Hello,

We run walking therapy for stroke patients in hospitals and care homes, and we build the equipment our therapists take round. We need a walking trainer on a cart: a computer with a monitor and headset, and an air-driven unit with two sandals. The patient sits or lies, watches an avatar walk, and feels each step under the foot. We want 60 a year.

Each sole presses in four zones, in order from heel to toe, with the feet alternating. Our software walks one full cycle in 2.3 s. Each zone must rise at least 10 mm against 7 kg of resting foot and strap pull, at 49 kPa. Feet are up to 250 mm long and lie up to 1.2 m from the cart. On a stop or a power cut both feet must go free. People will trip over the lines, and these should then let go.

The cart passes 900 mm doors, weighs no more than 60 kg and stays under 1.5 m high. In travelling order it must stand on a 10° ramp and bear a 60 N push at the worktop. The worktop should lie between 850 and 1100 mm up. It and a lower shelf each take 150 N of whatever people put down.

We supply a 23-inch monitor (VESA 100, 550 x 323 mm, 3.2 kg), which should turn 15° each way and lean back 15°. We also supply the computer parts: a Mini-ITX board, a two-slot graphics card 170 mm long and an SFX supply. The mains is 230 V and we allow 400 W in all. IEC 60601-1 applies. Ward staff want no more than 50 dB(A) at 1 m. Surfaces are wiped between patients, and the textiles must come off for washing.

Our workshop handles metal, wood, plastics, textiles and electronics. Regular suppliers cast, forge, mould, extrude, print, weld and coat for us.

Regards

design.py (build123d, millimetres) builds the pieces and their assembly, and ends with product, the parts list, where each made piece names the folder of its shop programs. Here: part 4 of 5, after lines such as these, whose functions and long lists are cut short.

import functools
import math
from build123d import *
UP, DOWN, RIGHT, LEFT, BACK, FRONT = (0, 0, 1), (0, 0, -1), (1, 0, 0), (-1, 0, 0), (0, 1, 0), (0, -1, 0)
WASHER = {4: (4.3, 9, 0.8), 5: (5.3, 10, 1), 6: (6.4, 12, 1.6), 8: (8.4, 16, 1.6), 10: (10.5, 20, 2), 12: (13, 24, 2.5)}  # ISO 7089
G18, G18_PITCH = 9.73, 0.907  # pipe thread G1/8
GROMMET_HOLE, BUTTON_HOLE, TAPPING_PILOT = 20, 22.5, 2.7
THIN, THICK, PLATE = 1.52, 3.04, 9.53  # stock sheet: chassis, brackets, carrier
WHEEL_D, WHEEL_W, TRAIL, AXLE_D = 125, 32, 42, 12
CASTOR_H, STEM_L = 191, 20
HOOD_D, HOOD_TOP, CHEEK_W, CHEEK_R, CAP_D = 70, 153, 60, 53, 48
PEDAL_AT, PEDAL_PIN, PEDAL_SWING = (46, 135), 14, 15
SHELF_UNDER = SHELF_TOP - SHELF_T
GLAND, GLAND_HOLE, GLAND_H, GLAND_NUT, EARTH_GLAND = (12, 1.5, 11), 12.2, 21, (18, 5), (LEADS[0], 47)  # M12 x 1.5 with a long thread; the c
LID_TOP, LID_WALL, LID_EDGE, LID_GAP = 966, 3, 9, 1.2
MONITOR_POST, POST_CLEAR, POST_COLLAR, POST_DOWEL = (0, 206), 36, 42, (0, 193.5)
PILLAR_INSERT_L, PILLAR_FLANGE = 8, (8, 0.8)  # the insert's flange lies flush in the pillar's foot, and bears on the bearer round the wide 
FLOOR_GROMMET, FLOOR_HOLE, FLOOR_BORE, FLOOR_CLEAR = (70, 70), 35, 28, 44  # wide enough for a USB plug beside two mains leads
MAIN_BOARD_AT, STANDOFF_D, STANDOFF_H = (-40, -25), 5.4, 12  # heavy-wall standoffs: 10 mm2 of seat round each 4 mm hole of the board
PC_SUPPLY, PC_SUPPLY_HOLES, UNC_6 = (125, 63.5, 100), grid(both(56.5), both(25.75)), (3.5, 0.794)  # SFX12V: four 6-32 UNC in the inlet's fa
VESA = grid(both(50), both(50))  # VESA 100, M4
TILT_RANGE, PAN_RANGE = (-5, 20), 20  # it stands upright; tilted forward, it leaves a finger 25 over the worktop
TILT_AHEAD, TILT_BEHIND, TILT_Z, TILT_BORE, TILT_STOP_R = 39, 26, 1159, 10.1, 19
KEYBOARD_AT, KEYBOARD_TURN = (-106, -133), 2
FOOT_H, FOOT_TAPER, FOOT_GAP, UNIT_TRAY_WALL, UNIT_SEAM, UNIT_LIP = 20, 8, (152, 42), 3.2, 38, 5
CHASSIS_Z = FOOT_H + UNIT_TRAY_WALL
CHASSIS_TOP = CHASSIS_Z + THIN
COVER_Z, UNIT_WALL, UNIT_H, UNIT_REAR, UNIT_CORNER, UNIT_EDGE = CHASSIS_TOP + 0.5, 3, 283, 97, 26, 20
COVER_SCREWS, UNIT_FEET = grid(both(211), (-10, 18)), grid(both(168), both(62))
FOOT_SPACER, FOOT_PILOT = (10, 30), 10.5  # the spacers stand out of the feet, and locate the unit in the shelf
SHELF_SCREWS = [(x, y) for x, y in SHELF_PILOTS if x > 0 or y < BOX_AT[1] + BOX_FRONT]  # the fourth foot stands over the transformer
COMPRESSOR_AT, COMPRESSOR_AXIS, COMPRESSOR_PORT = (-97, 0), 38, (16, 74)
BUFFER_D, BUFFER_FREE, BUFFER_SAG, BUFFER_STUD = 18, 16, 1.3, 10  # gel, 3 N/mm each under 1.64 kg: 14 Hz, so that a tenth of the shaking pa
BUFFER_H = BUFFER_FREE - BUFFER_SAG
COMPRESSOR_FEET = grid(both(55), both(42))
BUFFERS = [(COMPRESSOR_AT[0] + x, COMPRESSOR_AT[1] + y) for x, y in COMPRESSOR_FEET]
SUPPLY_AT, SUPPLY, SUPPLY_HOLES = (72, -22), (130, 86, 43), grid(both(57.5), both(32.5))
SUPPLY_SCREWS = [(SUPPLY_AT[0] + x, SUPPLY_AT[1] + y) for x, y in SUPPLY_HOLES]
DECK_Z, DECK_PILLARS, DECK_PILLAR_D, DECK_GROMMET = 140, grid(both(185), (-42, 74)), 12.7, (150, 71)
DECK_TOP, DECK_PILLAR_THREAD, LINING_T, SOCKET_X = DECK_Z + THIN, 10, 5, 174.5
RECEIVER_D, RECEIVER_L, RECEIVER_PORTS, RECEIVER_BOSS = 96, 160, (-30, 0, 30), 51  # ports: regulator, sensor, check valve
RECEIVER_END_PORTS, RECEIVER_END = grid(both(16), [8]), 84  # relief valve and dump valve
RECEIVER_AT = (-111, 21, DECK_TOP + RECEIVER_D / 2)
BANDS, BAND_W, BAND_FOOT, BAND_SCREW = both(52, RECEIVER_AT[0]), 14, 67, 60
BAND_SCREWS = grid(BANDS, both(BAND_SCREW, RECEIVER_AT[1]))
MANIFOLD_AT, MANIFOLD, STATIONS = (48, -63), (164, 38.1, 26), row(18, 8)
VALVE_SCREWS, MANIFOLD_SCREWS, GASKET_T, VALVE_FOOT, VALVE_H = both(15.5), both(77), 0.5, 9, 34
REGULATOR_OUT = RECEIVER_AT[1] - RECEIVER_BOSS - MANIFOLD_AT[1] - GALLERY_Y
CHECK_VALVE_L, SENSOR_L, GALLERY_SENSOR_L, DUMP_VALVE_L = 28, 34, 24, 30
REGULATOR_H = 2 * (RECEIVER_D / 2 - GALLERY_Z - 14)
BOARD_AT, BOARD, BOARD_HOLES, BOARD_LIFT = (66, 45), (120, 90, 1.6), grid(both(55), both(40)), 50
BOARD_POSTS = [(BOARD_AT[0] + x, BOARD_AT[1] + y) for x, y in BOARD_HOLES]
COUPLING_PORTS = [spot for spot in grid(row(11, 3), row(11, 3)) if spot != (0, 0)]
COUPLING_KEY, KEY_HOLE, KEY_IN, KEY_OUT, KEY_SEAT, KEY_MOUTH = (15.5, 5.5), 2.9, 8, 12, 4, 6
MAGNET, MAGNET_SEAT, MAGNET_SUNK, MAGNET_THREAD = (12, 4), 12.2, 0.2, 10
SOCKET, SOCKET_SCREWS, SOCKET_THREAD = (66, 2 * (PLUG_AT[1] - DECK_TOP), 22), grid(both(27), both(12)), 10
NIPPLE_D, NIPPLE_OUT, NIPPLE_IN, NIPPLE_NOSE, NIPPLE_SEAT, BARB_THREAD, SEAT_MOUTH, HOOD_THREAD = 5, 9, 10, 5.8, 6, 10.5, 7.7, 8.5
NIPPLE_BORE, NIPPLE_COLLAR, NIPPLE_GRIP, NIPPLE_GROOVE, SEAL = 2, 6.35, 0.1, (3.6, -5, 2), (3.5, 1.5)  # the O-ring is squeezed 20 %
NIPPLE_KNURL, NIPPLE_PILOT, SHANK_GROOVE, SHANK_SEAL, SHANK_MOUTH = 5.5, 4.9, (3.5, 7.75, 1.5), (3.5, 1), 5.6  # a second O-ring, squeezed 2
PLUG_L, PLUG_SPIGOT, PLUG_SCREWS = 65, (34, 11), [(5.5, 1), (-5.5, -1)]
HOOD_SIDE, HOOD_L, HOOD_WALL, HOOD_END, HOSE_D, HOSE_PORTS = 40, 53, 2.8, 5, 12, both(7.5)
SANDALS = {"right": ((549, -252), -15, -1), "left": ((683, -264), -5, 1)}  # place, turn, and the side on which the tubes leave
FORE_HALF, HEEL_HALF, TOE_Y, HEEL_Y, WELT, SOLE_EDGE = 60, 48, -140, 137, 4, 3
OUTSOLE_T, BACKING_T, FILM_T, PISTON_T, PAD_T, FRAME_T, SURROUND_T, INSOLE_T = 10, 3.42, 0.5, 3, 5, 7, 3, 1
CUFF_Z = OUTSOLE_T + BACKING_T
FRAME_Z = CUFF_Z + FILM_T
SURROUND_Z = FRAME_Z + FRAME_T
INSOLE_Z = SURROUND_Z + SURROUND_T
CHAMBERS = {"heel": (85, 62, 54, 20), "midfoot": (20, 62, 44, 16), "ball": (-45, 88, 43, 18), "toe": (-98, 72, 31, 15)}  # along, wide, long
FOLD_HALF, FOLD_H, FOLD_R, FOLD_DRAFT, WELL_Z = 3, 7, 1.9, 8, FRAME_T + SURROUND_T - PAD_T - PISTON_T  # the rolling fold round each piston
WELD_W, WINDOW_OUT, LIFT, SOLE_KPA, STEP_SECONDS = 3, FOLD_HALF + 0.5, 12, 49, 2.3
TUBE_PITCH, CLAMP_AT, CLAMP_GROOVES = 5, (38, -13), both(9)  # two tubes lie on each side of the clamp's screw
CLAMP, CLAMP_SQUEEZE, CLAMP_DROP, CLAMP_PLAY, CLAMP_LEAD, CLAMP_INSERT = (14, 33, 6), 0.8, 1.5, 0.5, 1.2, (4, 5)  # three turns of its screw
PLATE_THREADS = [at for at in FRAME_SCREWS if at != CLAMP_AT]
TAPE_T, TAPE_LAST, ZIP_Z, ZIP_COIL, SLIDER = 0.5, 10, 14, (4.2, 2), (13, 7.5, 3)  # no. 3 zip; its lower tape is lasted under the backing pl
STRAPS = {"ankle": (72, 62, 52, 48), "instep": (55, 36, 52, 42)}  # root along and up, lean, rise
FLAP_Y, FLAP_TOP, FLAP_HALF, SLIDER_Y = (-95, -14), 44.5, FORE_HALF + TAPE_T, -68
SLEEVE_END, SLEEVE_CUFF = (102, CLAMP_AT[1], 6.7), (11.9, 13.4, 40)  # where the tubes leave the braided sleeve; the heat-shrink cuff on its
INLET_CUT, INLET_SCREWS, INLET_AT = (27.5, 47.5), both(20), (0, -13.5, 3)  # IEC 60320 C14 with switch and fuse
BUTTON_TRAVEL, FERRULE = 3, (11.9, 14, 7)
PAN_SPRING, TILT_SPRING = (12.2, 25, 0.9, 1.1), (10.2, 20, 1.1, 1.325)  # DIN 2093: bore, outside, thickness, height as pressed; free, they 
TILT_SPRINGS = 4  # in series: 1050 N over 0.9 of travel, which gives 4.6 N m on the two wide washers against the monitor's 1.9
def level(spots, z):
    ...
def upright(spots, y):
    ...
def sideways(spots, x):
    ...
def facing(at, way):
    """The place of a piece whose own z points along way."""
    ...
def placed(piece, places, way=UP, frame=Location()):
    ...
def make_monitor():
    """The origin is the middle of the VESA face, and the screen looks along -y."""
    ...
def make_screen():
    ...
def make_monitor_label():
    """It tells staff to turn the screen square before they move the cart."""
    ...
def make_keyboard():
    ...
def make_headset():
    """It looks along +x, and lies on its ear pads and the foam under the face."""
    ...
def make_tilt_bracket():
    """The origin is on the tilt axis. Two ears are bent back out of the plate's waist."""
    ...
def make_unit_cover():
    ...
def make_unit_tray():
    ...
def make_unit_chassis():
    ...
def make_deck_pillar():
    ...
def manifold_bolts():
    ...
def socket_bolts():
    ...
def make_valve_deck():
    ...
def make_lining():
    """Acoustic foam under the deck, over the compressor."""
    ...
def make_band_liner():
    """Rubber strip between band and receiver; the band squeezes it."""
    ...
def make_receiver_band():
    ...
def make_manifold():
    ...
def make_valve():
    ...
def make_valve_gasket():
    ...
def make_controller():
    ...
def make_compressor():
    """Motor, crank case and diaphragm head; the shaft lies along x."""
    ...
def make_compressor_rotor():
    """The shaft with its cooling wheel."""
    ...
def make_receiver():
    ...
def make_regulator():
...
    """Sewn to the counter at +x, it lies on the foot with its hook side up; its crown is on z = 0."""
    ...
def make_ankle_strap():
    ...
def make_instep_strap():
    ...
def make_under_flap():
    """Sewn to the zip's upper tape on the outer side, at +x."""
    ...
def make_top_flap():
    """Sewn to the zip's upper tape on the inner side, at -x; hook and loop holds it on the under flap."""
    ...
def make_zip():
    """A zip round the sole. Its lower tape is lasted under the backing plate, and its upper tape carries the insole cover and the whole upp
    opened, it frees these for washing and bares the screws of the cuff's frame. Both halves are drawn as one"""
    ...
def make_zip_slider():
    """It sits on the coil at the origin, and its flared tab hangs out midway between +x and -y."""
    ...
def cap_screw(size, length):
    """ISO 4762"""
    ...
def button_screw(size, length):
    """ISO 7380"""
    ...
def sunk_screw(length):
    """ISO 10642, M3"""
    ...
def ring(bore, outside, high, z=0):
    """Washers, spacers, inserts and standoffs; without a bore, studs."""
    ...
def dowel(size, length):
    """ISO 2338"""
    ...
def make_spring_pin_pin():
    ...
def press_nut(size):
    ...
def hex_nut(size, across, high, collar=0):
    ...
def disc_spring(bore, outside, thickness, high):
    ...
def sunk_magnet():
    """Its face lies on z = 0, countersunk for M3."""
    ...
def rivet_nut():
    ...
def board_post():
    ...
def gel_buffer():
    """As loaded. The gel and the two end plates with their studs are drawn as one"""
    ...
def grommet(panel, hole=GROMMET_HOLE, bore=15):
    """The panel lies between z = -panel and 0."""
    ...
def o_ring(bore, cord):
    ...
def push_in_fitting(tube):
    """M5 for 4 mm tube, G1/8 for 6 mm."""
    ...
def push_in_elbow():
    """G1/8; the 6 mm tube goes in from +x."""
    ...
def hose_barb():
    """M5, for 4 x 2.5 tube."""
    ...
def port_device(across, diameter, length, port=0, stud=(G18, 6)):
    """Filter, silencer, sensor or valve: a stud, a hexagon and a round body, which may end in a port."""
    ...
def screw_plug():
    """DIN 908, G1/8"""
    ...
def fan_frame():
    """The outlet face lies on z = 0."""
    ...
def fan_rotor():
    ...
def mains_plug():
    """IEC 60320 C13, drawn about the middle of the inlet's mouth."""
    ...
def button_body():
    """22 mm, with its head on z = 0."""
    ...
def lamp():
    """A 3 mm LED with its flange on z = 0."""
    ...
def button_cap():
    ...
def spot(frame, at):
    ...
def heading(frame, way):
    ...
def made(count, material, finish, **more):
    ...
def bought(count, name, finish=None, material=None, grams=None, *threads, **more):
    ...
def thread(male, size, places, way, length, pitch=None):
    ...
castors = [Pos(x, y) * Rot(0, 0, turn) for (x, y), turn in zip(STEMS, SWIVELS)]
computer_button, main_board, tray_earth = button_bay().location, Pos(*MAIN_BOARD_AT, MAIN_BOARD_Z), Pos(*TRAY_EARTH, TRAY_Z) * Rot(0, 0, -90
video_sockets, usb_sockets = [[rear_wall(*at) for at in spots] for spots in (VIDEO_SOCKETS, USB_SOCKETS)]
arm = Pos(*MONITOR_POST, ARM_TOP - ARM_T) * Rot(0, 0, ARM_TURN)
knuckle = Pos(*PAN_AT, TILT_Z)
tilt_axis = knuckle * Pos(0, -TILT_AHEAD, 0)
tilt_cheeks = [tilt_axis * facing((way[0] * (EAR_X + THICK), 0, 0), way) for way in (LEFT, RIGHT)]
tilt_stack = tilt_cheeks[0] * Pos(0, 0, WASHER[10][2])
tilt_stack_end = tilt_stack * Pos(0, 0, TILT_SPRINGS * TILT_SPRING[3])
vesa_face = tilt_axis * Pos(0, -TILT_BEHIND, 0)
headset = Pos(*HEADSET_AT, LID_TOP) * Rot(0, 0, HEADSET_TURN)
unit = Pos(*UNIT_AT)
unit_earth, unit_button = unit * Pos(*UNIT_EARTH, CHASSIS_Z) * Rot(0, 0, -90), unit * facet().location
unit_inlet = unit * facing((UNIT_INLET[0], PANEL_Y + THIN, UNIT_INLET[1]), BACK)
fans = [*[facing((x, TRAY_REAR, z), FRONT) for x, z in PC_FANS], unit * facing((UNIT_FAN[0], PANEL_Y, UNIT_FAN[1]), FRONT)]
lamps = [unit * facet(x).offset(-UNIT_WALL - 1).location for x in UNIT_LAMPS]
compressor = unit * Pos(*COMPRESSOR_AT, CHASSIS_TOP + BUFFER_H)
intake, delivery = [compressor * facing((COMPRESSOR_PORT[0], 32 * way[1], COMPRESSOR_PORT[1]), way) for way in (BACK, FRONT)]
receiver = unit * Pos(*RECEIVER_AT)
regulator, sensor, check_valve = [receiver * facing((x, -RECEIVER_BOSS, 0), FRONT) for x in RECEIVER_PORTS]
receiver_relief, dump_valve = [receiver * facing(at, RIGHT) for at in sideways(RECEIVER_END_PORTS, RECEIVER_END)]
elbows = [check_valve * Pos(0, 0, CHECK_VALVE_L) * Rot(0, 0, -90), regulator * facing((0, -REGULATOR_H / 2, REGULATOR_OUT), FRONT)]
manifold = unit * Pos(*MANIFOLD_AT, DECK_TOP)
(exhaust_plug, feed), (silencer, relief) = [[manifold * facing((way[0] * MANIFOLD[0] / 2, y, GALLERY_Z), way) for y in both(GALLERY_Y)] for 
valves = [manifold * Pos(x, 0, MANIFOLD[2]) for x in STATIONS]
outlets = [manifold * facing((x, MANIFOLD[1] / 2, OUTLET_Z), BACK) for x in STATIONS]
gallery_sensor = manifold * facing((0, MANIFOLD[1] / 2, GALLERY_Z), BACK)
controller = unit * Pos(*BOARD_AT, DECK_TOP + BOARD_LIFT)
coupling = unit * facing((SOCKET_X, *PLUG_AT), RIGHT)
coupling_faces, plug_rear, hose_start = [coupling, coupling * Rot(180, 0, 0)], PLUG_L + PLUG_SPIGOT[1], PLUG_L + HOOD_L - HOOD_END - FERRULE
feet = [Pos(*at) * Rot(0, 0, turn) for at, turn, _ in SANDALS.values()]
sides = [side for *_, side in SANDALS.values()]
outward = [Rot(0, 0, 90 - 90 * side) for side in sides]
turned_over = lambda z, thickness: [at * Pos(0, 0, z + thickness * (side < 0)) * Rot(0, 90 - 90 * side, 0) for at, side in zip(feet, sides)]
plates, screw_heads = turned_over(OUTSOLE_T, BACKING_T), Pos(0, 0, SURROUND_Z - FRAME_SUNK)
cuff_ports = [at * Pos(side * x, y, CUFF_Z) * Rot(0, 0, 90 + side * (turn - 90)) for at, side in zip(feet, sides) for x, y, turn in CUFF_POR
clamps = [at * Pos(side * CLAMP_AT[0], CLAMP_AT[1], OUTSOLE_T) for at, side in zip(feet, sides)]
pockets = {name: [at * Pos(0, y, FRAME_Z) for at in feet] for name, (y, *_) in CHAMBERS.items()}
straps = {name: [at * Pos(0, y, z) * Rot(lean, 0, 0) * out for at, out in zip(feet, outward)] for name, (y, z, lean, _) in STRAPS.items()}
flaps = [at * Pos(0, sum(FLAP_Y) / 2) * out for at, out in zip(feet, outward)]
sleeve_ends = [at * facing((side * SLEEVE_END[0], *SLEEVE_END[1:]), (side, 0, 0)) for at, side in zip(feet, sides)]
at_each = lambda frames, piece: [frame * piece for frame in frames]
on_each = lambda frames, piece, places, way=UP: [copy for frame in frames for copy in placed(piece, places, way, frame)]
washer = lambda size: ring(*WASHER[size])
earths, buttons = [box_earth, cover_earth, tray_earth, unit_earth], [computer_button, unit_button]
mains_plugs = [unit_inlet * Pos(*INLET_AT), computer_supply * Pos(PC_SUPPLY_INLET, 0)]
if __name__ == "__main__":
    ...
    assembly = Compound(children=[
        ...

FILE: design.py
        *at_each([*tilt_cheeks, tilt_stack_end], washer(10)),  # Tilt spring seat
        *[tilt_stack * Pos(0, 0, (k + k % 2) * TILT_SPRING[3]) * Rot(180 * (k % 2), 0, 0) * disc_spring(*TILT_SPRING) for k in range(TILT_SPRINGS)],  # Tilt spring
        tilt_cheeks[1] * Pos(0, 0, WASHER[10][2]) * cap_screw(10, 80),  # Tilt bolt-1
        tilt_stack_end * Pos(0, 0, WASHER[10][2]) * hex_nut(10, 16, 8.4, 3),  # Tilt nut-1
        *on_each(tilt_cheeks, make_spring_pin_pin(), [(TILT_STOP_R, 0, 0)]),  # Tilt pin
        tilt_axis * make_tilt_bracket(),  # Tilt bracket-1
        vesa_face * make_monitor(),  # Monitor-1
        vesa_face * make_screen(),  # Screen-1
        vesa_face * make_monitor_label(),  # Monitor label-1
        *placed(button_screw(4, 10), upright(VESA, THICK), BACK, vesa_face),  # Monitor screw
        Pos(*KEYBOARD_AT, LID_TOP) * Rot(0, 0, KEYBOARD_TURN) * make_keyboard(),  # Keyboard-1
        headset * make_headset(),  # Headset-1

        unit * make_unit_tray(),  # Unit tray-1
        *placed(ring(5, *FOOT_SPACER), level(UNIT_FEET, CHASSIS_Z), DOWN, unit),  # Foot spacer
        unit * make_unit_chassis(),  # Unit chassis-1
        *placed(ring(0, 5, 10), level(UNIT_FEET, CHASSIS_TOP), DOWN, unit),  # Foot stud
        *placed(washer(5), level(SHELF_SCREWS, SHELF_UNDER), DOWN),  # Foot washer
        *placed(cap_screw(5, 25), level(SHELF_SCREWS, SHELF_UNDER - WASHER[5][2]), DOWN),  # Foot screw
        *placed(press_nut(3), [(x, 0, -THIN) for x in INLET_SCREWS], DOWN, unit_inlet),  # Inlet nut
        *at_each(mains_plugs, mains_plug()),  # Mains plug
        fans[2] * fan_frame(),  # Unit fan-1
        fans[2] * fan_rotor(),  # Unit fan rotor-1
        *placed(gel_buffer(), level(BUFFERS, CHASSIS_TOP), UP, unit),  # Buffer
        *placed(hex_nut(4, 7, 3.2, 1.8), level(BUFFERS, CHASSIS_Z), DOWN, unit),  # Buffer nut
        compressor * make_compressor(),  # Compressor-1
        compressor * facing((0, 0, COMPRESSOR_AXIS), RIGHT) * make_compressor_rotor(),  # Compressor rotor-1
        *placed(hex_nut(4, 7, 3.2, 1.8), level(COMPRESSOR_FEET, 3), UP, compressor),  # Compressor nut
        intake * port_device(14, 26, 40),  # Intake filter-1
        *at_each([delivery, feed], push_in_fitting(6)),  # Air fitting
        unit * Pos(*SUPPLY_AT, CHASSIS_TOP) * make_power_supply(),  # Power supply-1
        *placed(button_screw(3, 4), level(SUPPLY_SCREWS, CHASSIS_Z), DOWN, unit),  # Supply screw
        *placed(make_deck_pillar(), level(DECK_PILLARS, CHASSIS_TOP), UP, unit),  # Deck pillar
        *[screw for z, way in ((CHASSIS_Z, DOWN), (DECK_TOP, UP)) for screw in placed(button_screw(4, 10), level(DECK_PILLARS, z), way, unit)],  # Pillar screw
        unit * make_valve_deck(),  # Valve deck-1
        *placed(press_nut(4), level(BAND_SCREWS + manifold_bolts(), DECK_Z), DOWN, unit),  # Deck nut
        unit * Pos(*DECK_GROMMET, DECK_TOP) * grommet(THIN),  # Deck grommet-1
        unit * make_lining(),  # Lining-1
        receiver * make_receiver(),  # Receiver-1
        *placed(make_band_liner(), [(x, RECEIVER_AT[1], DECK_TOP) for x in BANDS], UP, unit),  # Band liner
        *placed(make_receiver_band(), [(x, RECEIVER_AT[1], DECK_TOP) for x in BANDS], UP, unit),  # Receiver band
        *placed(button_screw(4, 6), level(BAND_SCREWS, DECK_TOP + THIN), UP, unit),  # Band screw
        regulator * make_regulator(),  # Regulator-1
        sensor * port_device(14, 16, SENSOR_L),  # Pressure sensor-1
        check_valve * port_device(14, 15, CHECK_VALVE_L, 8),  # Check valve-1
        receiver_relief * port_device(14, 14, 30),  # Receiver relief valve-1
        dump_valve * port_device(14, 20, DUMP_VALVE_L),  # Dump valve-1
        *at_each(elbows, push_in_elbow()),  # Air elbow
        manifold * make_manifold(),  # Manifold-1
        *placed(cap_screw(4, 30), [(x, 0, MANIFOLD[2]) for x in MANIFOLD_SCREWS], UP, manifold),  # Manifold screw
        exhaust_plug * screw_plug(),  # Gallery plug-1
        silencer * port_device(13, 12, 24),  # Silencer-1
        relief * port_device(14, 14, 30),  # Relief valve-1
        gallery_sensor * port_device(10, 12, GALLERY_SENSOR_L, stud=(5, 4)),  # Gallery sensor-1
        *at_each(outlets, push_in_fitting(4)),  # Outlet fitting
        *at_each(valves, make_valve_gasket()),  # Valve gasket
        *at_each(valves, make_valve()),  # Valve
        *on_each(valves, cap_screw(3, 14), [(0, y, VALVE_FOOT) for y in VALVE_SCREWS]),  # Valve screw
        *placed(board_post(), level(BOARD_POSTS, DECK_TOP), UP, unit),  # Board post
        controller * make_controller(),  # Controller-1

        *[screw for z, way in ((-BOARD_LIFT - THIN, DOWN), (BOARD[2], UP)) for screw in placed(button_screw(3, 8), level(BOARD_HOLES, z), way, controller)],  # Board screw
        coupling * make_hose_socket(),  # Hose socket-1
        *placed(hose_barb(), level(COUPLING_PORTS, -SOCKET[2]), DOWN, coupling),  # Socket barb
        *placed(button_screw(4, 10), level(socket_bolts(), DECK_Z), DOWN, unit),  # Socket screw
        *at_each(coupling_faces, sunk_magnet()),  # Magnet
        *on_each(coupling_faces, sunk_screw(12), [(0, 0, -MAGNET_SUNK)]),  # Magnet screw
        unit * make_unit_cover(),  # Unit cover-1
        *placed(rivet_nut(), level(COVER_SCREWS, COVER_Z), DOWN, unit),  # Cover nut
        *placed(button_screw(4, 16), level(COVER_SCREWS, FOOT_H), DOWN, unit),  # Cover screw
        unit_button * button_body(),  # Unit button-1
        unit_button * ring(14.2, 20.4, 2.2),  # Unit button light-1
        unit_button * button_cap(),  # Unit button cap-1
        lamps[0] * lamp(),  # Fault lamp-1
        lamps[1] * lamp(),  # Ready lamp-1

        coupling * make_plug_body(),  # Plug body-1
        *placed(make_plug_nipple(), level(COUPLING_PORTS, 0), UP, coupling),  # Plug nipple
        *placed(o_ring(*SEAL), level(COUPLING_PORTS, NIPPLE_GROOVE[1]), UP, coupling),  # Nipple seal
        *placed(o_ring(*SHANK_SEAL), level(COUPLING_PORTS, SHANK_GROOVE[1]), UP, coupling),  # Shank seal
        *placed(hose_barb(), level(COUPLING_PORTS, plug_rear), UP, coupling),  # Plug barb
        coupling * Pos(*COUPLING_KEY, -KEY_OUT) * dowel(3, KEY_IN + KEY_OUT),  # Plug key-1
        coupling * Pos(0, 0, PLUG_L) * make_plug_hood(),  # Plug hood-1
        *[coupling * facing((x, way * HOOD_SIDE / 2, PLUG_L + PLUG_SPIGOT[1] / 2), (0, way, 0)) * sunk_screw(10) for x, way in PLUG_SCREWS],  # Hood screw
        *placed(ring(*FERRULE), [(x, 0, hose_start) for x in HOSE_PORTS], UP, coupling),  # Hose ferrule
        *at_each(sleeve_ends, ring(*SLEEVE_CUFF)),  # Hose cuff

        feet[0] * make_right_outsole(),  # Right outsole-1
        feet[1] * make_left_outsole(),  # Left outsole-1
        *at_each(clamps, make_tube_clamp()),  # Tube clamp
        *at_each(clamps, ring(3, *CLAMP_INSERT, -CLAMP_INSERT[1])),  # Tube clamp insert
        *at_each(plates, make_backing_plate()),  # Backing plate
        *at_each(turned_over(CUFF_Z, FILM_T), make_lower_film()),  # Lower film
        *at_each(cuff_ports, make_cuff_port()),  # Cuff port
        *at_each(pockets["heel"], make_heel_chamber()),  # Heel chamber
        *at_each(pockets["midfoot"], make_midfoot_chamber()),  # Midfoot chamber
        *at_each(pockets["ball"], make_ball_chamber()),  # Ball chamber
        *at_each(pockets["toe"], make_toe_chamber()),  # Toe chamber
        *on_each(pockets["heel"], make_heel_piston(), [(0, 0, WELL_Z)]),  # Heel piston
        *on_each(pockets["midfoot"], make_midfoot_piston(), [(0, 0, WELL_Z)]),  # Midfoot piston
        *on_each(pockets["ball"], make_ball_piston(), [(0, 0, WELL_Z)]),  # Ball piston
        *on_each(pockets["toe"], make_toe_piston(), [(0, 0, WELL_Z)]),  # Toe piston
        *on_each(pockets["heel"], make_heel_pad(), [(0, 0, WELL_Z + PISTON_T)]),  # Heel pad
        *on_each(pockets["midfoot"], make_midfoot_pad(), [(0, 0, WELL_Z + PISTON_T)]),  # Midfoot pad
        *on_each(pockets["ball"], make_ball_pad(), [(0, 0, WELL_Z + PISTON_T)]),  # Ball pad
        *on_each(pockets["toe"], make_toe_pad(), [(0, 0, WELL_Z + PISTON_T)]),  # Toe pad
        *on_each(feet, make_cuff_frame(), [(0, 0, FRAME_Z)]),  # Cuff frame
        *on_each(feet, make_surround(), [(0, 0, SURROUND_Z)]),  # Surround
        *[at * screw_heads * Pos(side * x, y) * sunk_screw(10) for at, side in zip(feet, sides) for x, y in PLATE_THREADS],  # Frame screw
        *[at * screw_heads * Pos(side * CLAMP_AT[0], CLAMP_AT[1]) * sunk_screw(16) for at, side in zip(feet, sides)],  # Tube clamp screw
        *on_each(feet, make_insole_cover(), [(0, 0, INSOLE_Z)]),  # Insole cover
        *at_each(feet, make_zip()),  # Zip
        *[at * Pos(side * (FORE_HALF + ZIP_COIL[1]), SLIDER_Y, ZIP_Z) * out * make_zip_slider() for at, side, out in zip(feet, sides, outward)],  # Zip slider
        *at_each(feet, make_heel_counter()),  # Heel counter
        *[straps[name][n] * Pos(0, 0, STRAPS[name][3]) * make_under_strap() for n in range(len(feet)) for name in STRAPS],  # Under strap
        *at_each(straps["ankle"], make_ankle_strap()),  # Ankle strap
        *at_each(straps["instep"], make_instep_strap()),  # Instep strap
        *at_each(flaps, make_under_flap()),  # Under flap
        *at_each(flaps, make_top_flap()),  # Top flap
    ])

    WHITE, GREY, BLACK, LILAC, CREAM, ZINC, STEEL = "#f1f0ec plastic", "#dcdcd6 paint", "black plastic", "#b4abc6 plastic", "#f3dfa4 fabric", "zinc steel", "stainless steel"
    CASTOR, MONITOR_NAME = "swivel castor 125 mm, hooded, M12 stem, ball races, 100 kg", "monitor 23 inch, VESA 100, 230 V 25 W"
    PC_FAN, FAN = [f"fan 80 x 80 x 25 with brushless motor, {volts} V 2 W, 64 m3/h" for volts in (12, 24)]
    PC_KEY, UNIT_KEY = "push button 22 mm with light ring, momentary, 12 V 5 A", "push button 22 mm with light ring, latching, 24 V 5 A"
    PUMP = "diaphragm compressor with motor, oil-free, 24 V 75 W, 3000 rpm, 25 l/min at 1 bar, with thermal cut-out"
    VALVE, ZIP = "solenoid valve 3/2, direct acting, 2 mm, 24 V 2 W, for a sub-base, with NBR gasket", "zip fastener no. 3, spiral, open end, 700 long"
    GROMMET, ORIGIN = "cable grommet, bore {}, for a {} mm hole in a {} mm panel", [(0, 0, 0)]
    GLAND_NAME = "cable gland M12 x 1.5, long thread, cable 3.5 to 7 mm, nylon"
    stud = lambda length=6: thread(True, G18, ORIGIN, DOWN, length)
    barrel, gland_thread = thread(True, 22, ORIGIN, DOWN, 16, 1), thread(True, GLAND[0], ORIGIN, DOWN, GLAND[2], GLAND[1])
    barbs = bought(8, "barb fitting M5, for 4 x 2.5 tube, with sealing ring", "nickel", "brass", 2.4, thread(True, 5, ORIGIN, DOWN, BARB_THREAD))
    PARTS = {
        "Base": made(1, "aluminium A356", GREY),
        "Castor stem": bought(4, CASTOR, ZINC, "steel", 178, thread(True, 12, [(0, 0, CASTOR_H)], UP, STEM_L)),
        "Castor dome": bought(4, CASTOR, LILAC, "PA6", 12),
        "Castor hood": bought(4, CASTOR, LILAC, "PA6", 270),
        "Castor axle": bought(4, CASTOR, BLACK, "steel", 60),
        "Castor pin": bought(4, CASTOR, BLACK, "steel", 12),
        "Castor wheel": bought(4, CASTOR, "black rubber", "polyurethane on PA6", 290),
        "Castor pedal": bought(4, CASTOR, "#55504e plastic", "PA6", 25),
        "Column": made(1, "aluminium 6063-T6", "aluminium"),
        "Column screw": bought(4, "ISO4762 M8x35"),
        "Slot nut": bought(4, "slot nut M6 for a 6 mm slot, with spring ball", ZINC, "steel", 6.1, thread(False, 6, [(0, 0, 0.9)], DOWN, 5.9)),
        "Slot screw": bought(4, "ISO7380 M6x12"),
        "Column earth screw": bought(1, "ISO7380 M4x8"),
        "Column grommet": bought(2, GROMMET.format(15, GROMMET_HOLE, 3), "black rubber", "rubber", 2.2),
        "Shelf bracket": made(1, "mild steel S235", ZINC),
        "Bracket nut": bought(4, "CLINCH M6"),
        "Post stud": bought(2, "ROD M8x35"),
        "Post foot": made(2, "acetal (POM)", BLACK),
        "Shelf post": made(2, "aluminium 6061-T6", GREY),
        "Shelf": made(1, "MDF", "#f1f0ec paint"),
        "Post washer": bought(2, "ISO7089 M8"),
        "Post screw": bought(2, "ISO7380 M8x40"),
        "Shelf washer": bought(4, "ISO7089 M6"),
        "Shelf screw": bought(4, "ISO7380 M6x35"),
        "Box chassis": made(1, "mild steel S235", GREY),
        "Box fixing screw": bought(2, "TAPPING 3.5x13"),
        "Box gland": bought(3, GLAND_NAME, BLACK, "PA6", 4.2, gland_thread),
        "Earth gland": bought(1, GLAND_NAME, BLACK, "PA6", 4.2, gland_thread),
        "Gland nut": bought(4, "locknut M12 x 1.5 for glands, nylon", BLACK, "PA6", 1, thread(False, GLAND[0], ORIGIN, UP, GLAND_NUT[1], GLAND[1])),
        "Transformer": bought(1, "toroidal isolation transformer 230 V to 230 V, 600 VA, with thermal cut-out", BLACK, "steel and copper", 5200),
        "Box washer": bought(1, "large or penny washer ISO7093 M8, 24 x 2, zinc steel", ZINC, "steel", 6.23),
        "Transformer bolt": bought(1, "ISO4762 M8x80"),
        "Transformer washer": bought(1, "ISO7089 M8"),
        "Transformer nut": bought(1, "ISO7040 M8"),
        "Box clip post": bought(3, "STANDOFF M5x16"),
        "Box clip": bought(3, "cable clamp DIN 3016, 6 x 12, M5, steel with rubber lining", ZINC, "steel", 5.1),
        "Box clip screw": bought(3, "ISO7380 M5x12"),
        "Mains terminals": bought(1, "mains terminal block, 3 poles, 8 push-in ways a pole, 450 V 16 A", WHITE, "PA6", 32),
        "Inrush limiter": bought(1, "inrush limiter for toroidal transformers, 230 V 6 A, 22 ohm with bypass relay, potted", BLACK, "PA6", 45),
        "Terminal screw": bought(4, "ISO4762 M3x8"),
        "Mains inlet": bought(2, "IEC appliance inlet with switch and fuse, C14, 10 A, screwed", BLACK, "PA6", 28),
        "Inlet screw": bought(4, "ISO10642 M3x8"),
        "Earth stud": bought(4, "STUD M4x12"),
        "Earth washer": bought(5, "serrated lock washer DIN 6798 A, M4", ZINC, "spring steel", 0.2),
        "Earth tag": bought(5, "ring terminal M4 for 1.5 to 2.5 mm2", "tin", "copper", 0.7),
        "Earth nut": bought(4, "ISO10511 M4"),
        "Box cover": made(1, "steel DC01", GREY),
        "Box screw": bought(4, "ISO7380 M4x8"),
        "Carrier": made(1, "aluminium 6061-T6", GREY),
        "Carrier screw": bought(4, "ISO7380 M8x30"),
        "Tub": made(1, "ABS V0", WHITE),
        "Hook": made(2, "PA12", WHITE),
        "Hook screw": bought(4, "TAPPING 3.5x13"),
        "Computer button": bought(1, PC_KEY, STEEL, "stainless steel 304", 28, barrel),
        "Computer button light": bought(1, PC_KEY, "#12a552 plastic", "PC", 0.5),
        "Computer button cap": bought(1, PC_KEY, STEEL, "stainless steel 304", 4.8),
        "Button nut": bought(2, "panel nut M22 x 1", "nickel", "brass", 5, thread(False, 22, ORIGIN, UP, 3, 1)),
        "Video socket": bought(2, "panel feed-through HDMI, M22", BLACK, "PA6", 14, barrel),
        "USB socket": bought(2, "panel feed-through USB 3 type A, M22", BLACK, "PA6", 14, barrel),
        "Socket nut": bought(4, "panel nut M22 x 1", "nickel", "brass", 5, thread(False, 22, ORIGIN, UP, 3, 1)),
        "Rear grommet": bought(1, GROMMET.format(15, GROMMET_HOLE, 3), "black rubber", "rubber", 2.2),
        "Computer tray": made(1, "steel DC01", ZINC),
        "Bearer": made(2, "mild steel S235", ZINC),
        "Tray screw": bought(4, "ISO7380 M5x16"),
        "Floor grommet": bought(1, GROMMET.format(FLOOR_BORE, FLOOR_HOLE, 1.5), "black rubber", "rubber", 5),
        "Standoff": bought(4, "self-clinching standoff M3 x 12, heavy wall, for a 5.4 mm hole", ZINC, "steel", 1.5, thread(False, 3, ORIGIN, UP, STANDOFF_H)),
        "Computer fan": bought(2, PC_FAN, BLACK, "PBT", 43.5),
        "Computer fan rotor": bought(2, PC_FAN, "dark grey plastic", "PBT", 30),
        "Fan nut": bought(12, "CLINCH M4"),
        "Fan screw": bought(12, "ISO4762 M4x30"),
        "Main board": bought(1, "Mini-ITX main board with processor, cooler, memory and drive, 12 V 90 W", "#1d4a2c plastic", "FR4", 950),
        "Graphics card": bought(1, "graphics card, PCIe x16, two slots wide, 170 long, with fan, 12 V 120 W", "dark grey plastic", "FR4", 620),
        "Card screw": bought(2, "ISO7380 M3x6"),
        "Computer screw": bought(4, "ISO7380 M3x8"),
        "Computer supply": bought(1, "enclosed SFX power supply with fan, 230 V to 12 V, 300 W", "dark grey paint", "steel", 900, thread(False, UNC_6[0], level(PC_SUPPLY_HOLES, 0), DOWN, 7, UNC_6[1])),
        "Computer supply foot": bought(2, "FOOT 10x3"),
        "Computer supply screw": bought(4, "case screw 6-32 UNC x 1/4, hexagon head", ZINC, "steel", 1.1, thread(True, UNC_6[0], ORIGIN, DOWN, 6.35, UNC_6[1])),
        "Lid": made(1, "ABS V0", WHITE),
        "Lid stiffener": made(1, "ABS V0", WHITE),
        "Lid grommet": bought(1, GROMMET.format(35, POST_COLLAR, 3), "light grey rubber", "rubber", 4.5),
        "Lid pillar": made(4, "ABS", WHITE),
        "Pillar insert": bought(4, "knurled heat-set insert M4 x 8 with flange 8 x 0.8", "brass", "brass", 0.7, thread(False, 4, ORIGIN, DOWN, PILLAR_INSERT_L)),
        "Lid washer": bought(4, "large or penny washer ISO7093 M4, 12 x 1, zinc steel", ZINC, "steel", 0.77),
        "Lid screw": bought(4, "ISO7045 M4x16"),
        "Monitor post": made(1, "aluminium 6061-T6", "aluminium"),
        "Post dowel": bought(1, "ISO2338 4x12"),
        "Post clip": bought(1, "cable clamp DIN 3016, 12 x 12, M5, steel with rubber lining", ZINC, "steel", 7.2),
        "Post clip screw": bought(1, "ISO7380 M5x12"),
        "Post bolt": bought(1, "ISO4762 M12x35"),
        "Monitor arm": made(1, "aluminium 6061-T6", "aluminium"),
        "Clamp screw": bought(2, "ISO4762 M5x25"),
        "Pan pin": bought(1, "ISO2338 8x20"),
        "Knuckle": made(1, "aluminium 6061-T6", "aluminium"),
        "Pan washer": bought(2, "NYLON M12"),
        "Pan spring seat": bought(1, "ISO7089 M12"),
        "Pan spring": bought(1, "disc spring DIN 2093 B 25, pressed by 0.5 to 840 N", "blackened steel", "spring steel", 2.6),
        "Pan bolt": bought(1, "ISO4762 M12x80"),
        "Pan nut": bought(1, "ISO4032 M12"),
        "Tilt washer": bought(2, "plastic washer M10, 10.5 x 30 x 2.5, wide, nylon", WHITE, "PA6", 1.77),
        "Tilt spring seat": bought(3, "ISO7089 M10"),
        "Tilt spring": bought(TILT_SPRINGS, "disc spring DIN 2093 A 20, pressed by 0.225 to 1050 N", "blackened steel", "spring steel", 2),
        "Tilt bolt": bought(1, "ISO4762 M10x80"),
        "Tilt nut": bought(1, "ISO7040 M10"),
        "Tilt pin": bought(2, "slotted spring pin ISO 8752 5 x 20, heavy duty, 17.54 kN", "blackened steel", "spring steel", 1.82),
        "Tilt bracket": made(1, "structural steel S355", ZINC),
        "Monitor": bought(1, MONITOR_NAME, BLACK, "ABS", 2300, thread(False, 4, upright(VESA, 0), FRONT, 10)),
        "Screen": bought(1, MONITOR_NAME, "#22262a plastic", "glass", 900),
        "Monitor label": bought(1, "self-adhesive polycarbonate label 160 x 12, printed: Turn screen square before moving the cart", "yellow plastic", "PC", 0.6),
        "Monitor screw": bought(4, "ISO7380 M4x10"),
        "Keyboard": bought(1, "wireless keyboard with touch pad", BLACK, "ABS", 390),
        "Headset": bought(1, "virtual reality headset with straps and ear pads", BLACK, "ABS", 470),
        "Unit tray": made(1, "ABS V0", WHITE),
        "Foot spacer": bought(4, "round spacer M5 x 30, aluminium, threaded through, outside 10", "aluminium", "aluminium", 4.8, thread(False, 5, ORIGIN, UP, FOOT_SPACER[1])),
        "Unit chassis": made(1, "steel DC01", ZINC),
        "Foot stud": bought(4, "STUD M5x10"),
        "Foot washer": bought(len(SHELF_SCREWS), "ISO7089 M5"),
        "Foot screw": bought(len(SHELF_SCREWS), "ISO4762 M5x25"),
        "Inlet nut": bought(2, "CLINCH M3"),
        "Mains plug": bought(2, "IEC C13 connector, rewirable, 10 A", BLACK, "PVC", 30),
        "Unit fan": bought(1, FAN, BLACK, "PBT", 43.5),
        "Unit fan rotor": bought(1, FAN, "dark grey plastic", "PBT", 30),
        "Buffer": bought(4, "silicone gel buffer mount 18 x 16, two studs M4 x 10, 3 N/mm, for 3 to 6 N", "light grey rubber", "silicone", 9, thread(True, 4, ORIGIN, DOWN, BUFFER_STUD), thread(True, 4, [(0, 0, BUFFER_H)], UP, BUFFER_STUD)),
        "Buffer nut": bought(4, "ISO10511 M4"),
        "Compressor": bought(1, PUMP, "aluminium", "aluminium", 1500, *[thread(False, G18, [(COMPRESSOR_PORT[0], 22 * way[1], COMPRESSOR_PORT[1])], way, 10) for way in (FRONT, BACK)]),
        "Compressor rotor": bought(1, PUMP, BLACK, "steel", 110),
        "Compressor nut": bought(4, "ISO10511 M4"),
        "Intake filter": bought(1, "intake filter and silencer G1/8, 40 um", BLACK, "PP", 14, stud()),
        "Air fitting": bought(2, "push-in pneumatic fitting G1/8, 6 mm tube, straight, 10 bar", "nickel", "brass", 11, stud()),
        "Power supply": bought(1, "enclosed medical power supply 24 V 200 W, 8.4 A, 130 x 86 x 43", "aluminium", "aluminium", 560, thread(False, 3, level(SUPPLY_HOLES, 0), UP, 4)),
        "Supply screw": bought(4, "ISO7380 M3x4"),
        "Deck pillar": made(4, "aluminium 6061-T6", "aluminium"),
        "Pillar screw": bought(8, "ISO7380 M4x10"),
        "Valve deck": made(1, "steel DC01", ZINC),
        "Deck nut": bought(6, "CLINCH M4"),
        "Deck grommet": bought(1, GROMMET.format(15, GROMMET_HOLE, 1.5), "black rubber", "rubber", 1.9),
        "Lining": made(1, "foam", "dark grey foam"),
        "Receiver": bought(1, "air receiver 1 litre, aluminium, five G1/8 ports, 10 bar", "aluminium", "aluminium", 400,
                           thread(False, G18, [(x, -RECEIVER_BOSS, 0) for x in RECEIVER_PORTS], BACK, 9), thread(False, G18, sideways(RECEIVER_END_PORTS, RECEIVER_END), LEFT, 6.5)),
        "Band liner": bought(2, "self-adhesive EPDM strip 14 x 1.5, cut to length", "black rubber", "rubber", 4),
        "Receiver band": made(2, "steel DC01", ZINC),
        "Band screw": bought(4, "ISO7380 M4x6"),
        "Regulator": bought(1, "miniature pressure regulator G1/8, 0.1 to 1 bar, set to 0.49", BLACK, "brass", 90, stud(), thread(False, G18, [(0, -REGULATOR_H / 2, REGULATOR_OUT)], BACK, 9)),
        "Pressure sensor": bought(1, "pressure sensor G1/8, 0 to 2 bar, 5 V", STEEL, "stainless steel 304", 35, stud()),
        "Check valve": bought(1, "check valve G1/8, male to female", "nickel", "brass", 28, stud(), thread(False, G18, [(0, 0, CHECK_VALVE_L)], DOWN, 8)),
        "Receiver relief valve": bought(1, "relief valve G1/8, 1.2 bar, 40 l/min", "brass", "brass", 28, stud()),
        "Dump valve": bought(1, "solenoid valve 2/2, normally open, G1/8, vents through its own silencer, 24 V 2 W", BLACK, "brass", 45, stud()),
        "Air elbow": bought(2, "push-in elbow G1/8, 6 mm tube, swivelling, 10 bar", BLACK, "brass", 12, stud()),
        "Manifold": made(1, "aluminium 6061-T6", "aluminium"),
        "Manifold screw": bought(2, "ISO4762 M4x30"),
        "Gallery plug": bought(1, "screw plug DIN908 G1/8, steel, hexagon socket 5", ZINC, "steel", 7, stud(8)),
        "Silencer": bought(1, "exhaust silencer G1/8, sintered bronze", "bronze", "bronze", 12, stud()),
        "Relief valve": bought(1, "relief valve G1/8, 0.6 bar", "brass", "brass", 28, stud()),
        "Gallery sensor": bought(1, "pressure sensor M5, 0 to 1 bar, 5 V", STEEL, "stainless steel 304", 14, thread(True, 5, ORIGIN, DOWN, 4)),
        "Outlet fitting": bought(8, "push-in pneumatic fitting M5, 4 mm tube, straight, 10 bar", "nickel", "brass", 5, thread(True, 5, ORIGIN, DOWN, 4)),
        "Valve gasket": bought(8, VALVE, "black rubber", "rubber NBR", 0.4),
        "Valve": bought(8, VALVE, BLACK, "PBT", 42),
        "Valve screw": bought(16, "ISO4762 M3x14"),
        "Board post": bought(4, "spacer post M3 x 50, brass, tapped at both ends", "nickel", "brass", 10.4, thread(False, 3, [(0, 0, 0), (0, 0, BOARD_LIFT - 8)], UP, 8)),
        "Controller": made(1, "FR4", "green"),
        "Board screw": bought(8, "ISO7380 M3x8"),
        "Hose socket": made(1, "acetal (POM)", BLACK),
        "Socket barb": barbs,
        "Socket screw": bought(4, "ISO7380 M4x10"),
        "Magnet": bought(2, "ring magnet 12 x 4, countersunk for M3, neodymium, one of each polarity, 30 N", "nickel", "neodymium", 2.9),
        "Magnet screw": bought(2, "ISO10642 M3x12"),
        "Unit cover": made(1, "PA6 V0", "#f1f0ec paint"),
        "Cover nut": bought(4, "rivet nut M4, flat head, for a 3 mm wall", ZINC, "steel", 1.1, thread(False, 4, [(0, 0, -5.5)], DOWN, 4.5)),
        "Cover screw": bought(4, "ISO7380 M4x16"),
        "Unit button": bought(1, UNIT_KEY, STEEL, "stainless steel 304", 28, barrel),
        "Unit button light": bought(1, UNIT_KEY, "#2d3a34 plastic", "PC", 0.5),
        "Unit button cap": bought(1, UNIT_KEY, STEEL, "stainless steel 304", 4.8),
        "Fault lamp": bought(1, "LED 3", "#5a3a30 plastic"),
        "Ready lamp": bought(1, "LED 3", "#5df2a0 plastic"),
        "Plug body": made(1, "acetal (POM)", BLACK),
        "Plug nipple": made(8, "brass C360", "brass"),
        "Nipple seal": bought(8, "ORING 3.5x1.5"),
        "Shank seal": bought(8, "ORING 3.5x1"),
        "Plug barb": barbs,
        "Plug key": bought(1, "grooved pin ISO 8741, 3 x 20, half-length grooves", STEEL, "stainless steel 304", 1.1),
        "Plug hood": made(1, "PA12", BLACK),
        "Hood screw": bought(2, "ISO10642 M3x10"),
        "Hose ferrule": bought(2, "crimp ferrule for 12 mm hose", STEEL, "stainless steel 304", 3.3),
        "Hose cuff": bought(2, "heat-shrink tube 19/6, adhesive lined, 40 long", "black rubber", "LDPE", 1.2),
        "Right outsole": made(1, "foam", "#e9e7e0 foam"),
        "Left outsole": made(1, "foam", "#e9e7e0 foam"),
        "Tube clamp": made(2, "PA12", WHITE),
        "Tube clamp insert": bought(2, "INSERT M3x5"),
        "Backing plate": made(2, "aluminium 6061-T6", "aluminium"),
        "Lower film": made(2, "PVC", WHITE, flexible=True),
        "Cuff port": bought(8, "weldable elbow port, PVC, barbed, for 4 x 2.5 tube", WHITE, "PVC", 0.5),
        **{f"{name.title()} chamber": made(2, "PVC", WHITE, flexible=True) for name in CHAMBERS},
        **{f"{name.title()} piston": made(2, "ABS", WHITE) for name in CHAMBERS},
        **{f"{name.title()} pad": made(2, "foam", "#f3dfa4 foam") for name in CHAMBERS},
        "Cuff frame": made(2, "ABS", WHITE),
        "Surround": made(2, "foam", "#f3dfa4 foam"),
        "Frame screw": bought(2 * len(PLATE_THREADS), "ISO10642 M3x10"),  # with a polyamide patch to DIN 267-28; it goes in dry
        "Tube clamp screw": bought(2, "ISO10642 M3x16"),
        "Insole cover": made(2, "fabric", CREAM),
        "Zip": bought(2, ZIP, "#e4e0d4 fabric", "fabric", 9),
        "Zip slider": bought(2, ZIP, "nickel", "zinc", 2),
        "Heel counter": made(2, "fabric", CREAM),
        "Under strap": made(4, "fabric", CREAM),
        **{name: made(2, "fabric", CREAM) for name in ("Ankle strap", "Instep strap", "Under flap", "Top flap")},
    }

    def copies(*names):
        """A name stands for all its copies, (name, first, last) for some, and a copy or a group for itself."""
        runs = [(n, 1, PARTS[n][0]) if n in PARTS else n for n in names]
        return [copy for run in runs for copy in ([run] if isinstance(run, str) else [f"{run[0]}-{k}" for k in range(run[1], run[2] + 1)])]

    def fit(way, travel, *names):
        """One step for each name; a list of names is a unit that goes in as one."""
        return [{"put": copies(*name) if isinstance(name, list) else copies(name), "from": list(way), "travel": travel} for name in names]

    def group(name, first, steps, way, travel):
        return [{"group": name, "steps": [{"put": copies(*first)}, *steps]}, *fit(way, travel, "@" + name)]

    def joined(how, names, *others):
        """Shares the copies out evenly among the others."""
        these, those = copies(names), copies(*others)
        return [[copy, those[k * len(those) // len(these)], how] for k, copy in enumerate(these)]

    def earthing(n):
        inward, outward = heading(earths[n - 1], UP), heading(earths[n - 1], DOWN)
        return [*fit(outward, 20, f"Earth stud-{n}"), *fit(inward, 20, f"Earth washer-{n}", f"Earth tag-{n}", f"Earth nut-{n}")]

    def button(name, n, frame):
        return [*fit(heading(frame, UP), 45, [name, name + " light", name + " cap"]), *fit(heading(frame, DOWN), 40, f"Button nut-{n}")]

    def sandal(n, foot):
        own = lambda *names: [f"{name}-{n}" for name in names]
        pair = lambda name: (name, 2 * n - 1, 2 * n)
        screws = ("Frame screw", (n - 1) * len(PLATE_THREADS) + 1, n * len(PLATE_THREADS))
        cuff = [*fit(DOWN, 15, ("Cuff port", 4 * n - 3, 4 * n)), *fit(UP, 15, *[own(*[f"{c.title()} {layer}" for c in CHAMBERS]) for layer in ("chamber", "piston", "pad")])]
        steps = [*fit(UP, 20, own("Zip", "Zip slider")), *group(f"{foot} clamp", own("Tube clamp"), fit(UP, 10, *own("Tube clamp insert")), UP, 25), *fit(UP, 25, *own("Backing plate")),
                 *group(f"{foot} cuff", own("Lower film"), cuff, UP, 25), *group(f"{foot} frame", own("Cuff frame"), fit(UP, 10, *own("Surround")), UP, 20), *fit(UP, 25, screws, *own("Tube clamp screw")),
                 *fit(UP, 40, *own("Insole cover", "Heel counter", "Under flap", "Top flap")), *fit(heading(straps["ankle"][n - 1], UP), 80, pair("Under strap"), *own("Instep strap", "Ankle strap"))]
        return group(f"{foot} sandal", [f"{foot.title()} outsole"], steps, UP, 120)

    # Castor stems go in with thread locker; all pipe threads with sealant
    # A mains lead is threaded in by its bare end, which goes to the box's terminals; a hose goes through the plug's hood before its tubes are pushed on the barbs
    box_steps = [*earthing(1), *fit(UP, 20, "Box clip post"), *fit(BACK, 45, "Box gland", "Earth gland", "Mains inlet-1", ("Inlet screw", 1, 2)), *fit(FRONT, 8.5, "Gland nut"),
                 *fit(DOWN, 70, "Mains terminals", "Inrush limiter", "Terminal screw", "Box clip", "Box clip screw")]
    shelf_steps = [*group("box", ["Box chassis"], box_steps, DOWN, 20), *fit(DOWN, 70, "Box fixing screw"), *fit(UP, 85, "Box washer", "Transformer bolt"), *fit(DOWN, 70, "Transformer", "Transformer washer", "Transformer nut"),
                   *group("box cover", ["Box cover"], earthing(2), DOWN, 70), *fit(RIGHT, 15, ("Box screw", 1, 2)), *fit(LEFT, 15, ("Box screw", 3, 4))]
    cart_steps = [
        {"put": ["Base-1"]},
        *fit(DOWN, 40, *[[f"Castor {part}-{n}" for part in ("stem", "dome", "hood", "axle", "pin", "wheel", "pedal")] for n in range(1, 5)]),
        *fit(UP, 30, "Column"), *fit(DOWN, 150, "Column screw"), *fit(UP, 480, "Slot nut"), *fit(BACK, 15, "Column grommet", "Earth washer-5", "Earth tag-5", "Column earth screw"),
        *group("bracket", ["Shelf bracket"], fit(DOWN, 15, "Bracket nut"), FRONT, 30), *fit(FRONT, 25, "Slot screw"),
        *fit(UP, 40, "Post stud", "Post foot", "Shelf post"), *group("shelf", ["Shelf"], shelf_steps, UP, 440), *fit(UP, 50, "Post washer", "Post screw", "Shelf washer", "Shelf screw")]
    rear = heading(usb_sockets[0], UP)
    tub_steps = [*fit(DOWN, 20, "Hook"), *fit(UP, 20, "Hook screw"), *button("Computer button", 1, computer_button), *fit(rear, 40, "Video socket", "USB socket", "Rear grommet"), *fit([-c for c in rear], 35, "Socket nut")]
    tray_steps = [*fit(DOWN, 20, "Standoff"), *earthing(3), *fit(BACK, 10, ("Fan nut", 1, 8)), *fit(FRONT, 40, *[[f"Computer fan-{n}", f"Computer fan rotor-{n}"] for n in (1, 2)], ("Fan screw", 1, 8)),
                  *fit(UP, 80, "Floor grommet", "Computer supply foot", "Computer supply"), *fit(RIGHT, 25, "Computer supply screw", "Mains plug-2")]
    housing_steps = [
        *fit(UP, 20, "Carrier"), *fit(UP, 35, "Carrier screw"), *group("tub", ["Tub"], tub_steps, UP, 30), *group("tray", ["Computer tray"], tray_steps, UP, 170),
        *fit(UP, 160, "Bearer", "Tray screw", "Main board", "Computer screw", "Graphics card", "Card screw"),
        *group("post", ["Monitor post"], fit(DOWN, 15, "Post dowel"), UP, 170), *fit(DOWN, 40, "Post bolt"),
        *group("lid", ["Lid"], [*fit(UP, 15, "Lid grommet"), *fit(DOWN, 50, "Lid stiffener", "Lid pillar", "Pillar insert")], UP, 340), *fit(DOWN, 20, "Lid washer", "Lid screw"), *fit(RIGHT, 20, "Post clip", "Post clip screw")]
    head_steps = [*fit(LEFT, 10, "Tilt washer-1"), *fit(RIGHT, 10, "Tilt washer-2"), *fit(FRONT, 60, "Tilt bracket"), *fit(RIGHT, 90, "Tilt pin-2", "Tilt spring seat-2", "Tilt bolt"),
                  *fit(LEFT, 30, "Tilt pin-1", "Tilt spring seat-1", *copies("Tilt spring"), "Tilt spring seat-3", "Tilt nut"), *fit(FRONT, 20, ["Monitor", "Screen"], "Monitor label"), *fit(BACK, 20, "Monitor screw")]
    monitor_steps = [*group("arm", ["Monitor arm"], fit(UP, 15, "Pan pin"), UP, 40), *fit(heading(arm, FRONT), 35, "Clamp screw"), *fit(UP, 20, "Pan washer-1"),
                     *group("head", ["Knuckle"], head_steps, UP, 30), *fit(UP, 90, "Pan washer-2", "Pan spring seat", "Pan spring", "Pan bolt"), *fit(DOWN, 20, "Pan nut")]
    manifold_steps = [*fit(LEFT, 15, "Gallery plug", "Air fitting-2"), *fit(RIGHT, 15, "Silencer", "Relief valve"), *fit(BACK, 15, "Gallery sensor", "Outlet fitting"),
                      *fit(UP, 40, *[[f"Valve gasket-{n}", f"Valve-{n}"] for n in range(1, 9)], "Valve screw")]
    receiver_steps = [*fit(FRONT, 15, "Regulator", "Pressure sensor", "Check valve", "Air elbow-1"), *fit(DOWN, 15, "Air elbow-2"), *fit(RIGHT, 15, "Receiver relief valve", "Dump valve")]
    deck_steps = [
        *fit(DOWN, 15, "Deck nut", "Lining"), *fit(UP, 15, "Deck grommet"), *group("socket", ["Hose socket"], [*fit(LEFT, 15, "Socket barb"), *fit(RIGHT, 40, "Magnet-1", "Magnet screw-1")], UP, 20), *fit(DOWN, 15, "Socket screw"),
        *group("receiver", ["Receiver"], receiver_steps, UP, 30), *fit(UP, 110, "Band liner", "Receiver band", "Band screw"), *group("manifold", ["Manifold"], manifold_steps, UP, 30), *fit(UP, 40, "Manifold screw", "Board post"),
        *fit(DOWN, 15, ("Board screw", 1, 4)), *fit(UP, 20, "Controller", ("Board screw", 5, 8))]
    chassis_steps = [
        *fit(UP, 15, "Foot stud"), *fit(DOWN, 15, "Foot spacer"), *fit(BACK, 10, ("Fan nut", 9, 12)), *fit(FRONT, 10, "Inlet nut"), *earthing(4), *fit(FRONT, 40, ["Unit fan", "Unit fan rotor"], ("Fan screw", 9, 12)),
        *fit(BACK, 45, "Mains inlet-2", ("Inlet screw", 3, 4)), *fit(UP, 30, "Buffer", "Power supply", "Deck pillar"), *fit(DOWN, 15, "Buffer nut", "Supply screw", ("Pillar screw", 1, 4)),
        *group("compressor", ["Compressor", "Compressor rotor"], [*fit(BACK, 15, "Intake filter"), *fit(FRONT, 15, "Air fitting-1")], UP, 110), *fit(UP, 100, "Compressor nut"),
        *group("deck", ["Valve deck"], deck_steps, UP, 100), *fit(UP, 20, ("Pillar screw", 5, 8))]
    cover_steps = [*fit(DOWN, 15, "Cover nut"), *button("Unit button", 2, unit_button), *[step for name, at in zip(("Fault lamp", "Ready lamp"), lamps) for step in fit(heading(at, DOWN), 15, name)]]
    unit_steps = [*group("chassis", ["Unit chassis"], chassis_steps, UP, 50), *group("cover", ["Unit cover"], cover_steps, UP, 240), *fit(DOWN, 40, "Cover screw")]
    nipple_steps = [step for n in range(1, 9) for step in group(f"nipple {n}", [f"Plug nipple-{n}"], fit(RIGHT, 10, f"Shank seal-{n}"), LEFT, 30)]
    plug_steps = [*nipple_steps, *fit(LEFT, 30, "Nipple seal", "Magnet-2", "Magnet screw-2", "Plug key"), *fit(RIGHT, 20, "Plug barb", "Hose ferrule"), *fit(RIGHT, 60, "Plug hood"),
                  *fit(UP, 15, "Hood screw-1"), *fit(DOWN, 15, "Hood screw-2")]
    order = [*cart_steps, *group("unit", ["Unit tray"], unit_steps, UP, 360), *fit(DOWN, 60, "Foot washer", "Foot screw"), *fit(BACK, 25, "Mains plug-1"), *housing_steps, *monitor_steps,
             *group("plug", ["Plug body"], plug_steps, RIGHT, 80), *[step for n, foot in enumerate(SANDALS, 1) for step in sandal(n, foot)], *fit(UP, 30, "Hose cuff", "Keyboard", "Headset")]

    chambers = [(f"{foot} {name}", *[f"{name.title()} {layer}-{n}" for layer in ("chamber", "piston", "pad")], n, name) for n, foot in enumerate(SANDALS, 1) for name in CHAMBERS]
    spinning = {"compressor": (["Compressor-1", "Compressor rotor-1"], compressor * facing((0, 0, COMPRESSOR_AXIS), RIGHT), 0.2),
                "left fan": (["Computer fan-1", "Computer fan rotor-1"], fans[0], 0.004), "right fan": (["Computer fan-2", "Computer fan rotor-2"], fans[1], 0.004), "unit fan": (["Unit fan-1", "Unit fan rotor-1"], fans[2], 0.004)}
    bodies = {"frame": [], "knuckle": copies("Knuckle", "Tilt washer", "Tilt pin"), "monitor": copies("Tilt bracket", "Tilt spring seat", "Tilt spring", "Tilt bolt", "Tilt nut", "Monitor", "Screen", "Monitor label", "Monitor screw"),
              "plug": copies("Plug body", "Plug nipple", "Nipple seal", "Shank seal", "Plug barb", "Plug key", "Plug hood", "Hood screw", "Magnet-2", "Magnet screw-2", "Hose ferrule"),
              "computer button": ["Computer button cap-1"], "unit button": ["Unit button cap-1"], **{name: pair[1:] for name, (pair, *_) in spinning.items()}, **{name: [piston, pad] for name, _, piston, pad, *_ in chambers}}

    def joint(name, kind, on, frame, at, axis, moves=None, **more):
        return {"name": name, "type": kind, "on": on, "moves": moves or name, "at": spot(frame, at), "axis": heading(frame, axis), **more}

    joints = [joint("pan", "hinge", "frame", knuckle, (0, 0, 0), UP, "knuckle", range=[-PAN_RANGE, PAN_RANGE], holds_by=["Pan washer-1", "Knuckle-1"]),
              joint("tilt", "hinge", "knuckle", tilt_axis, (0, 0, 0), RIGHT, "monitor", range=[-TILT_RANGE[1], -TILT_RANGE[0]], holds_by=["Tilt washer-1", "Tilt bracket-1"]),
              joint("plug", "slide", "frame", coupling, (0, 0, 0), UP, range=[0, 60], comes_out=True, holds_by=["Magnet-2", "Magnet-1"]),  # pulled out, it empties both sandals
              *[joint(name, "slide", "frame", at, (0, 0, 0), DOWN, range=[0, BUTTON_TRAVEL]) for name, at in zip(("computer button", "unit button"), buttons)],
              *[joint(name, "hinge", "frame", at, (0, 0, 10), UP) for name, (_, at, _) in spinning.items()],
              *[joint(name, "slide", "frame", pockets[zone][n - 1], (0, 0, WELL_Z), UP, range=[0, LIFT], holds_by="load", flexes=film) for name, film, *_, n, zone in chambers]]
    stops = [{"joint": j["name"], "at": end, "between": pair} for j, pair in zip(joints, (["Knuckle-1", "Pan pin-1"], ["Tilt bracket-1", "Tilt pin-1"])) for end in j["range"]]
    for n, at in enumerate(castors, 1):
        bodies |= {f"swivel {n}": [f"Castor {part}-{n}" for part in ("hood", "axle", "pin")], f"wheel {n}": [f"Castor wheel-{n}"]}
        joints += [joint(f"swivel {n}", "hinge", "frame", at, (0, 0, HOOD_TOP - 8), UP), joint(f"wheel {n}", "hinge", f"swivel {n}", at, (TRAIL, 0, WHEEL_D / 2), BACK)]
        bodies[f"brake {n}"] = [f"Castor pedal-{n}"]
        joints.append(joint(f"brake {n}", "hinge", f"swivel {n}", at, (PEDAL_AT[0], 0, PEDAL_AT[1]), BACK, range=[0, PEDAL_SWING], holds_by=[f"Castor pedal-{n}", f"Castor hood-{n}"]))

    joins = [
        # Nuts, studs and standoffs in sheet are self-clinching
        *joined("press", "Bracket nut", "Shelf bracket"), *joined("press", "Earth stud", "Box chassis", "Box cover", "Computer tray", "Unit chassis"), *joined("press", "Standoff", "Computer tray"),
        *joined("press", "Fan nut", "Computer tray", "Computer tray", "Unit chassis"), *joined("press", "Foot stud", "Unit chassis"), *joined("press", "Inlet nut", "Unit chassis"), *joined("press", "Deck nut", "Valve deck"),
        *joined("press", "Box clip post", "Box chassis"),
        *[join for name, panel in (("Column", "Column"), ("Floor", "Computer tray"), ("Rear", "Tub"), ("Lid", "Lid"), ("Deck", "Valve deck")) for join in joined("snap", name + " grommet", panel)],
        *joined("press", "Computer button light", "Computer button"), *joined("press", "Unit button light", "Unit button"),  # as sold
        *joined("glue", "Lid stiffener", "Lid"), *joined("glue", "Lid pillar", "Lid"), *joined("press", "Post dowel", "Monitor post"), *joined("clamp", "Monitor arm", "Monitor post"),
        *joined("press", "Pillar insert", "Lid pillar"), *joined("press", "Tube clamp insert", "Tube clamp"),  # knurled, and melted in with a hot tip
        *joined("press", "Pan pin", "Monitor arm"), *joined("press", "Tilt pin", "Knuckle"), *joined("rests", "Keyboard", "Lid"), *joined("rests", "Headset", "Lid"), *joined("glue", "Monitor label", "Monitor"),
        *joined("press", "Mains plug", "Mains inlet-2", "Computer supply"),  # plugged in by hand: its contacts grip the pins
        *joined("glue", "Computer supply foot", "Computer tray"), *joined("glue", "Lining", "Valve deck"), *joined("glue", "Band liner", "Receiver band"), *joined("crimp", "Cover nut", "Unit cover"), *joined("glue", "Fault lamp", "Unit cover"), *joined("glue", "Ready lamp", "Unit cover"),
        *joined("press", "Plug nipple", "Plug body"), *joined("press", "Plug key", "Plug body"),
        # Ferrules and cuffs are fast on the hoses, which are no pieces; the ferrules bear on the end of the hood and take a hose's pull
        # The sole: plate and the zip's lower tape, cemented on the outsole
        *[join for name in ("Backing plate", "Zip") for join in joined("glue", name, "Right outsole", "Left outsole")], *joined("glue", "Zip", "Backing plate"),
        # The cuff is clamped between plate and frame, and is changed as one: with the screws out, its ports come up through the keyholes and draw their tubes after them
        *joined("weld", "Cuff port", "Lower film"), *joined("glue", "Surround", "Cuff frame"),
        *[join for _, film, piston, pad, n, _ in chambers for join in ([film, f"Lower film-{n}", "weld"], [film, piston, "glue"], [piston, pad, "glue"])],
        *[join for name in ("Insole cover", "Heel counter", "Under flap", "Top flap") for join in joined("sew", name, "Zip")],
        *[join for name in ("Under strap", "Ankle strap", "Instep strap") for join in joined("sew", name, "Heel counter")]]
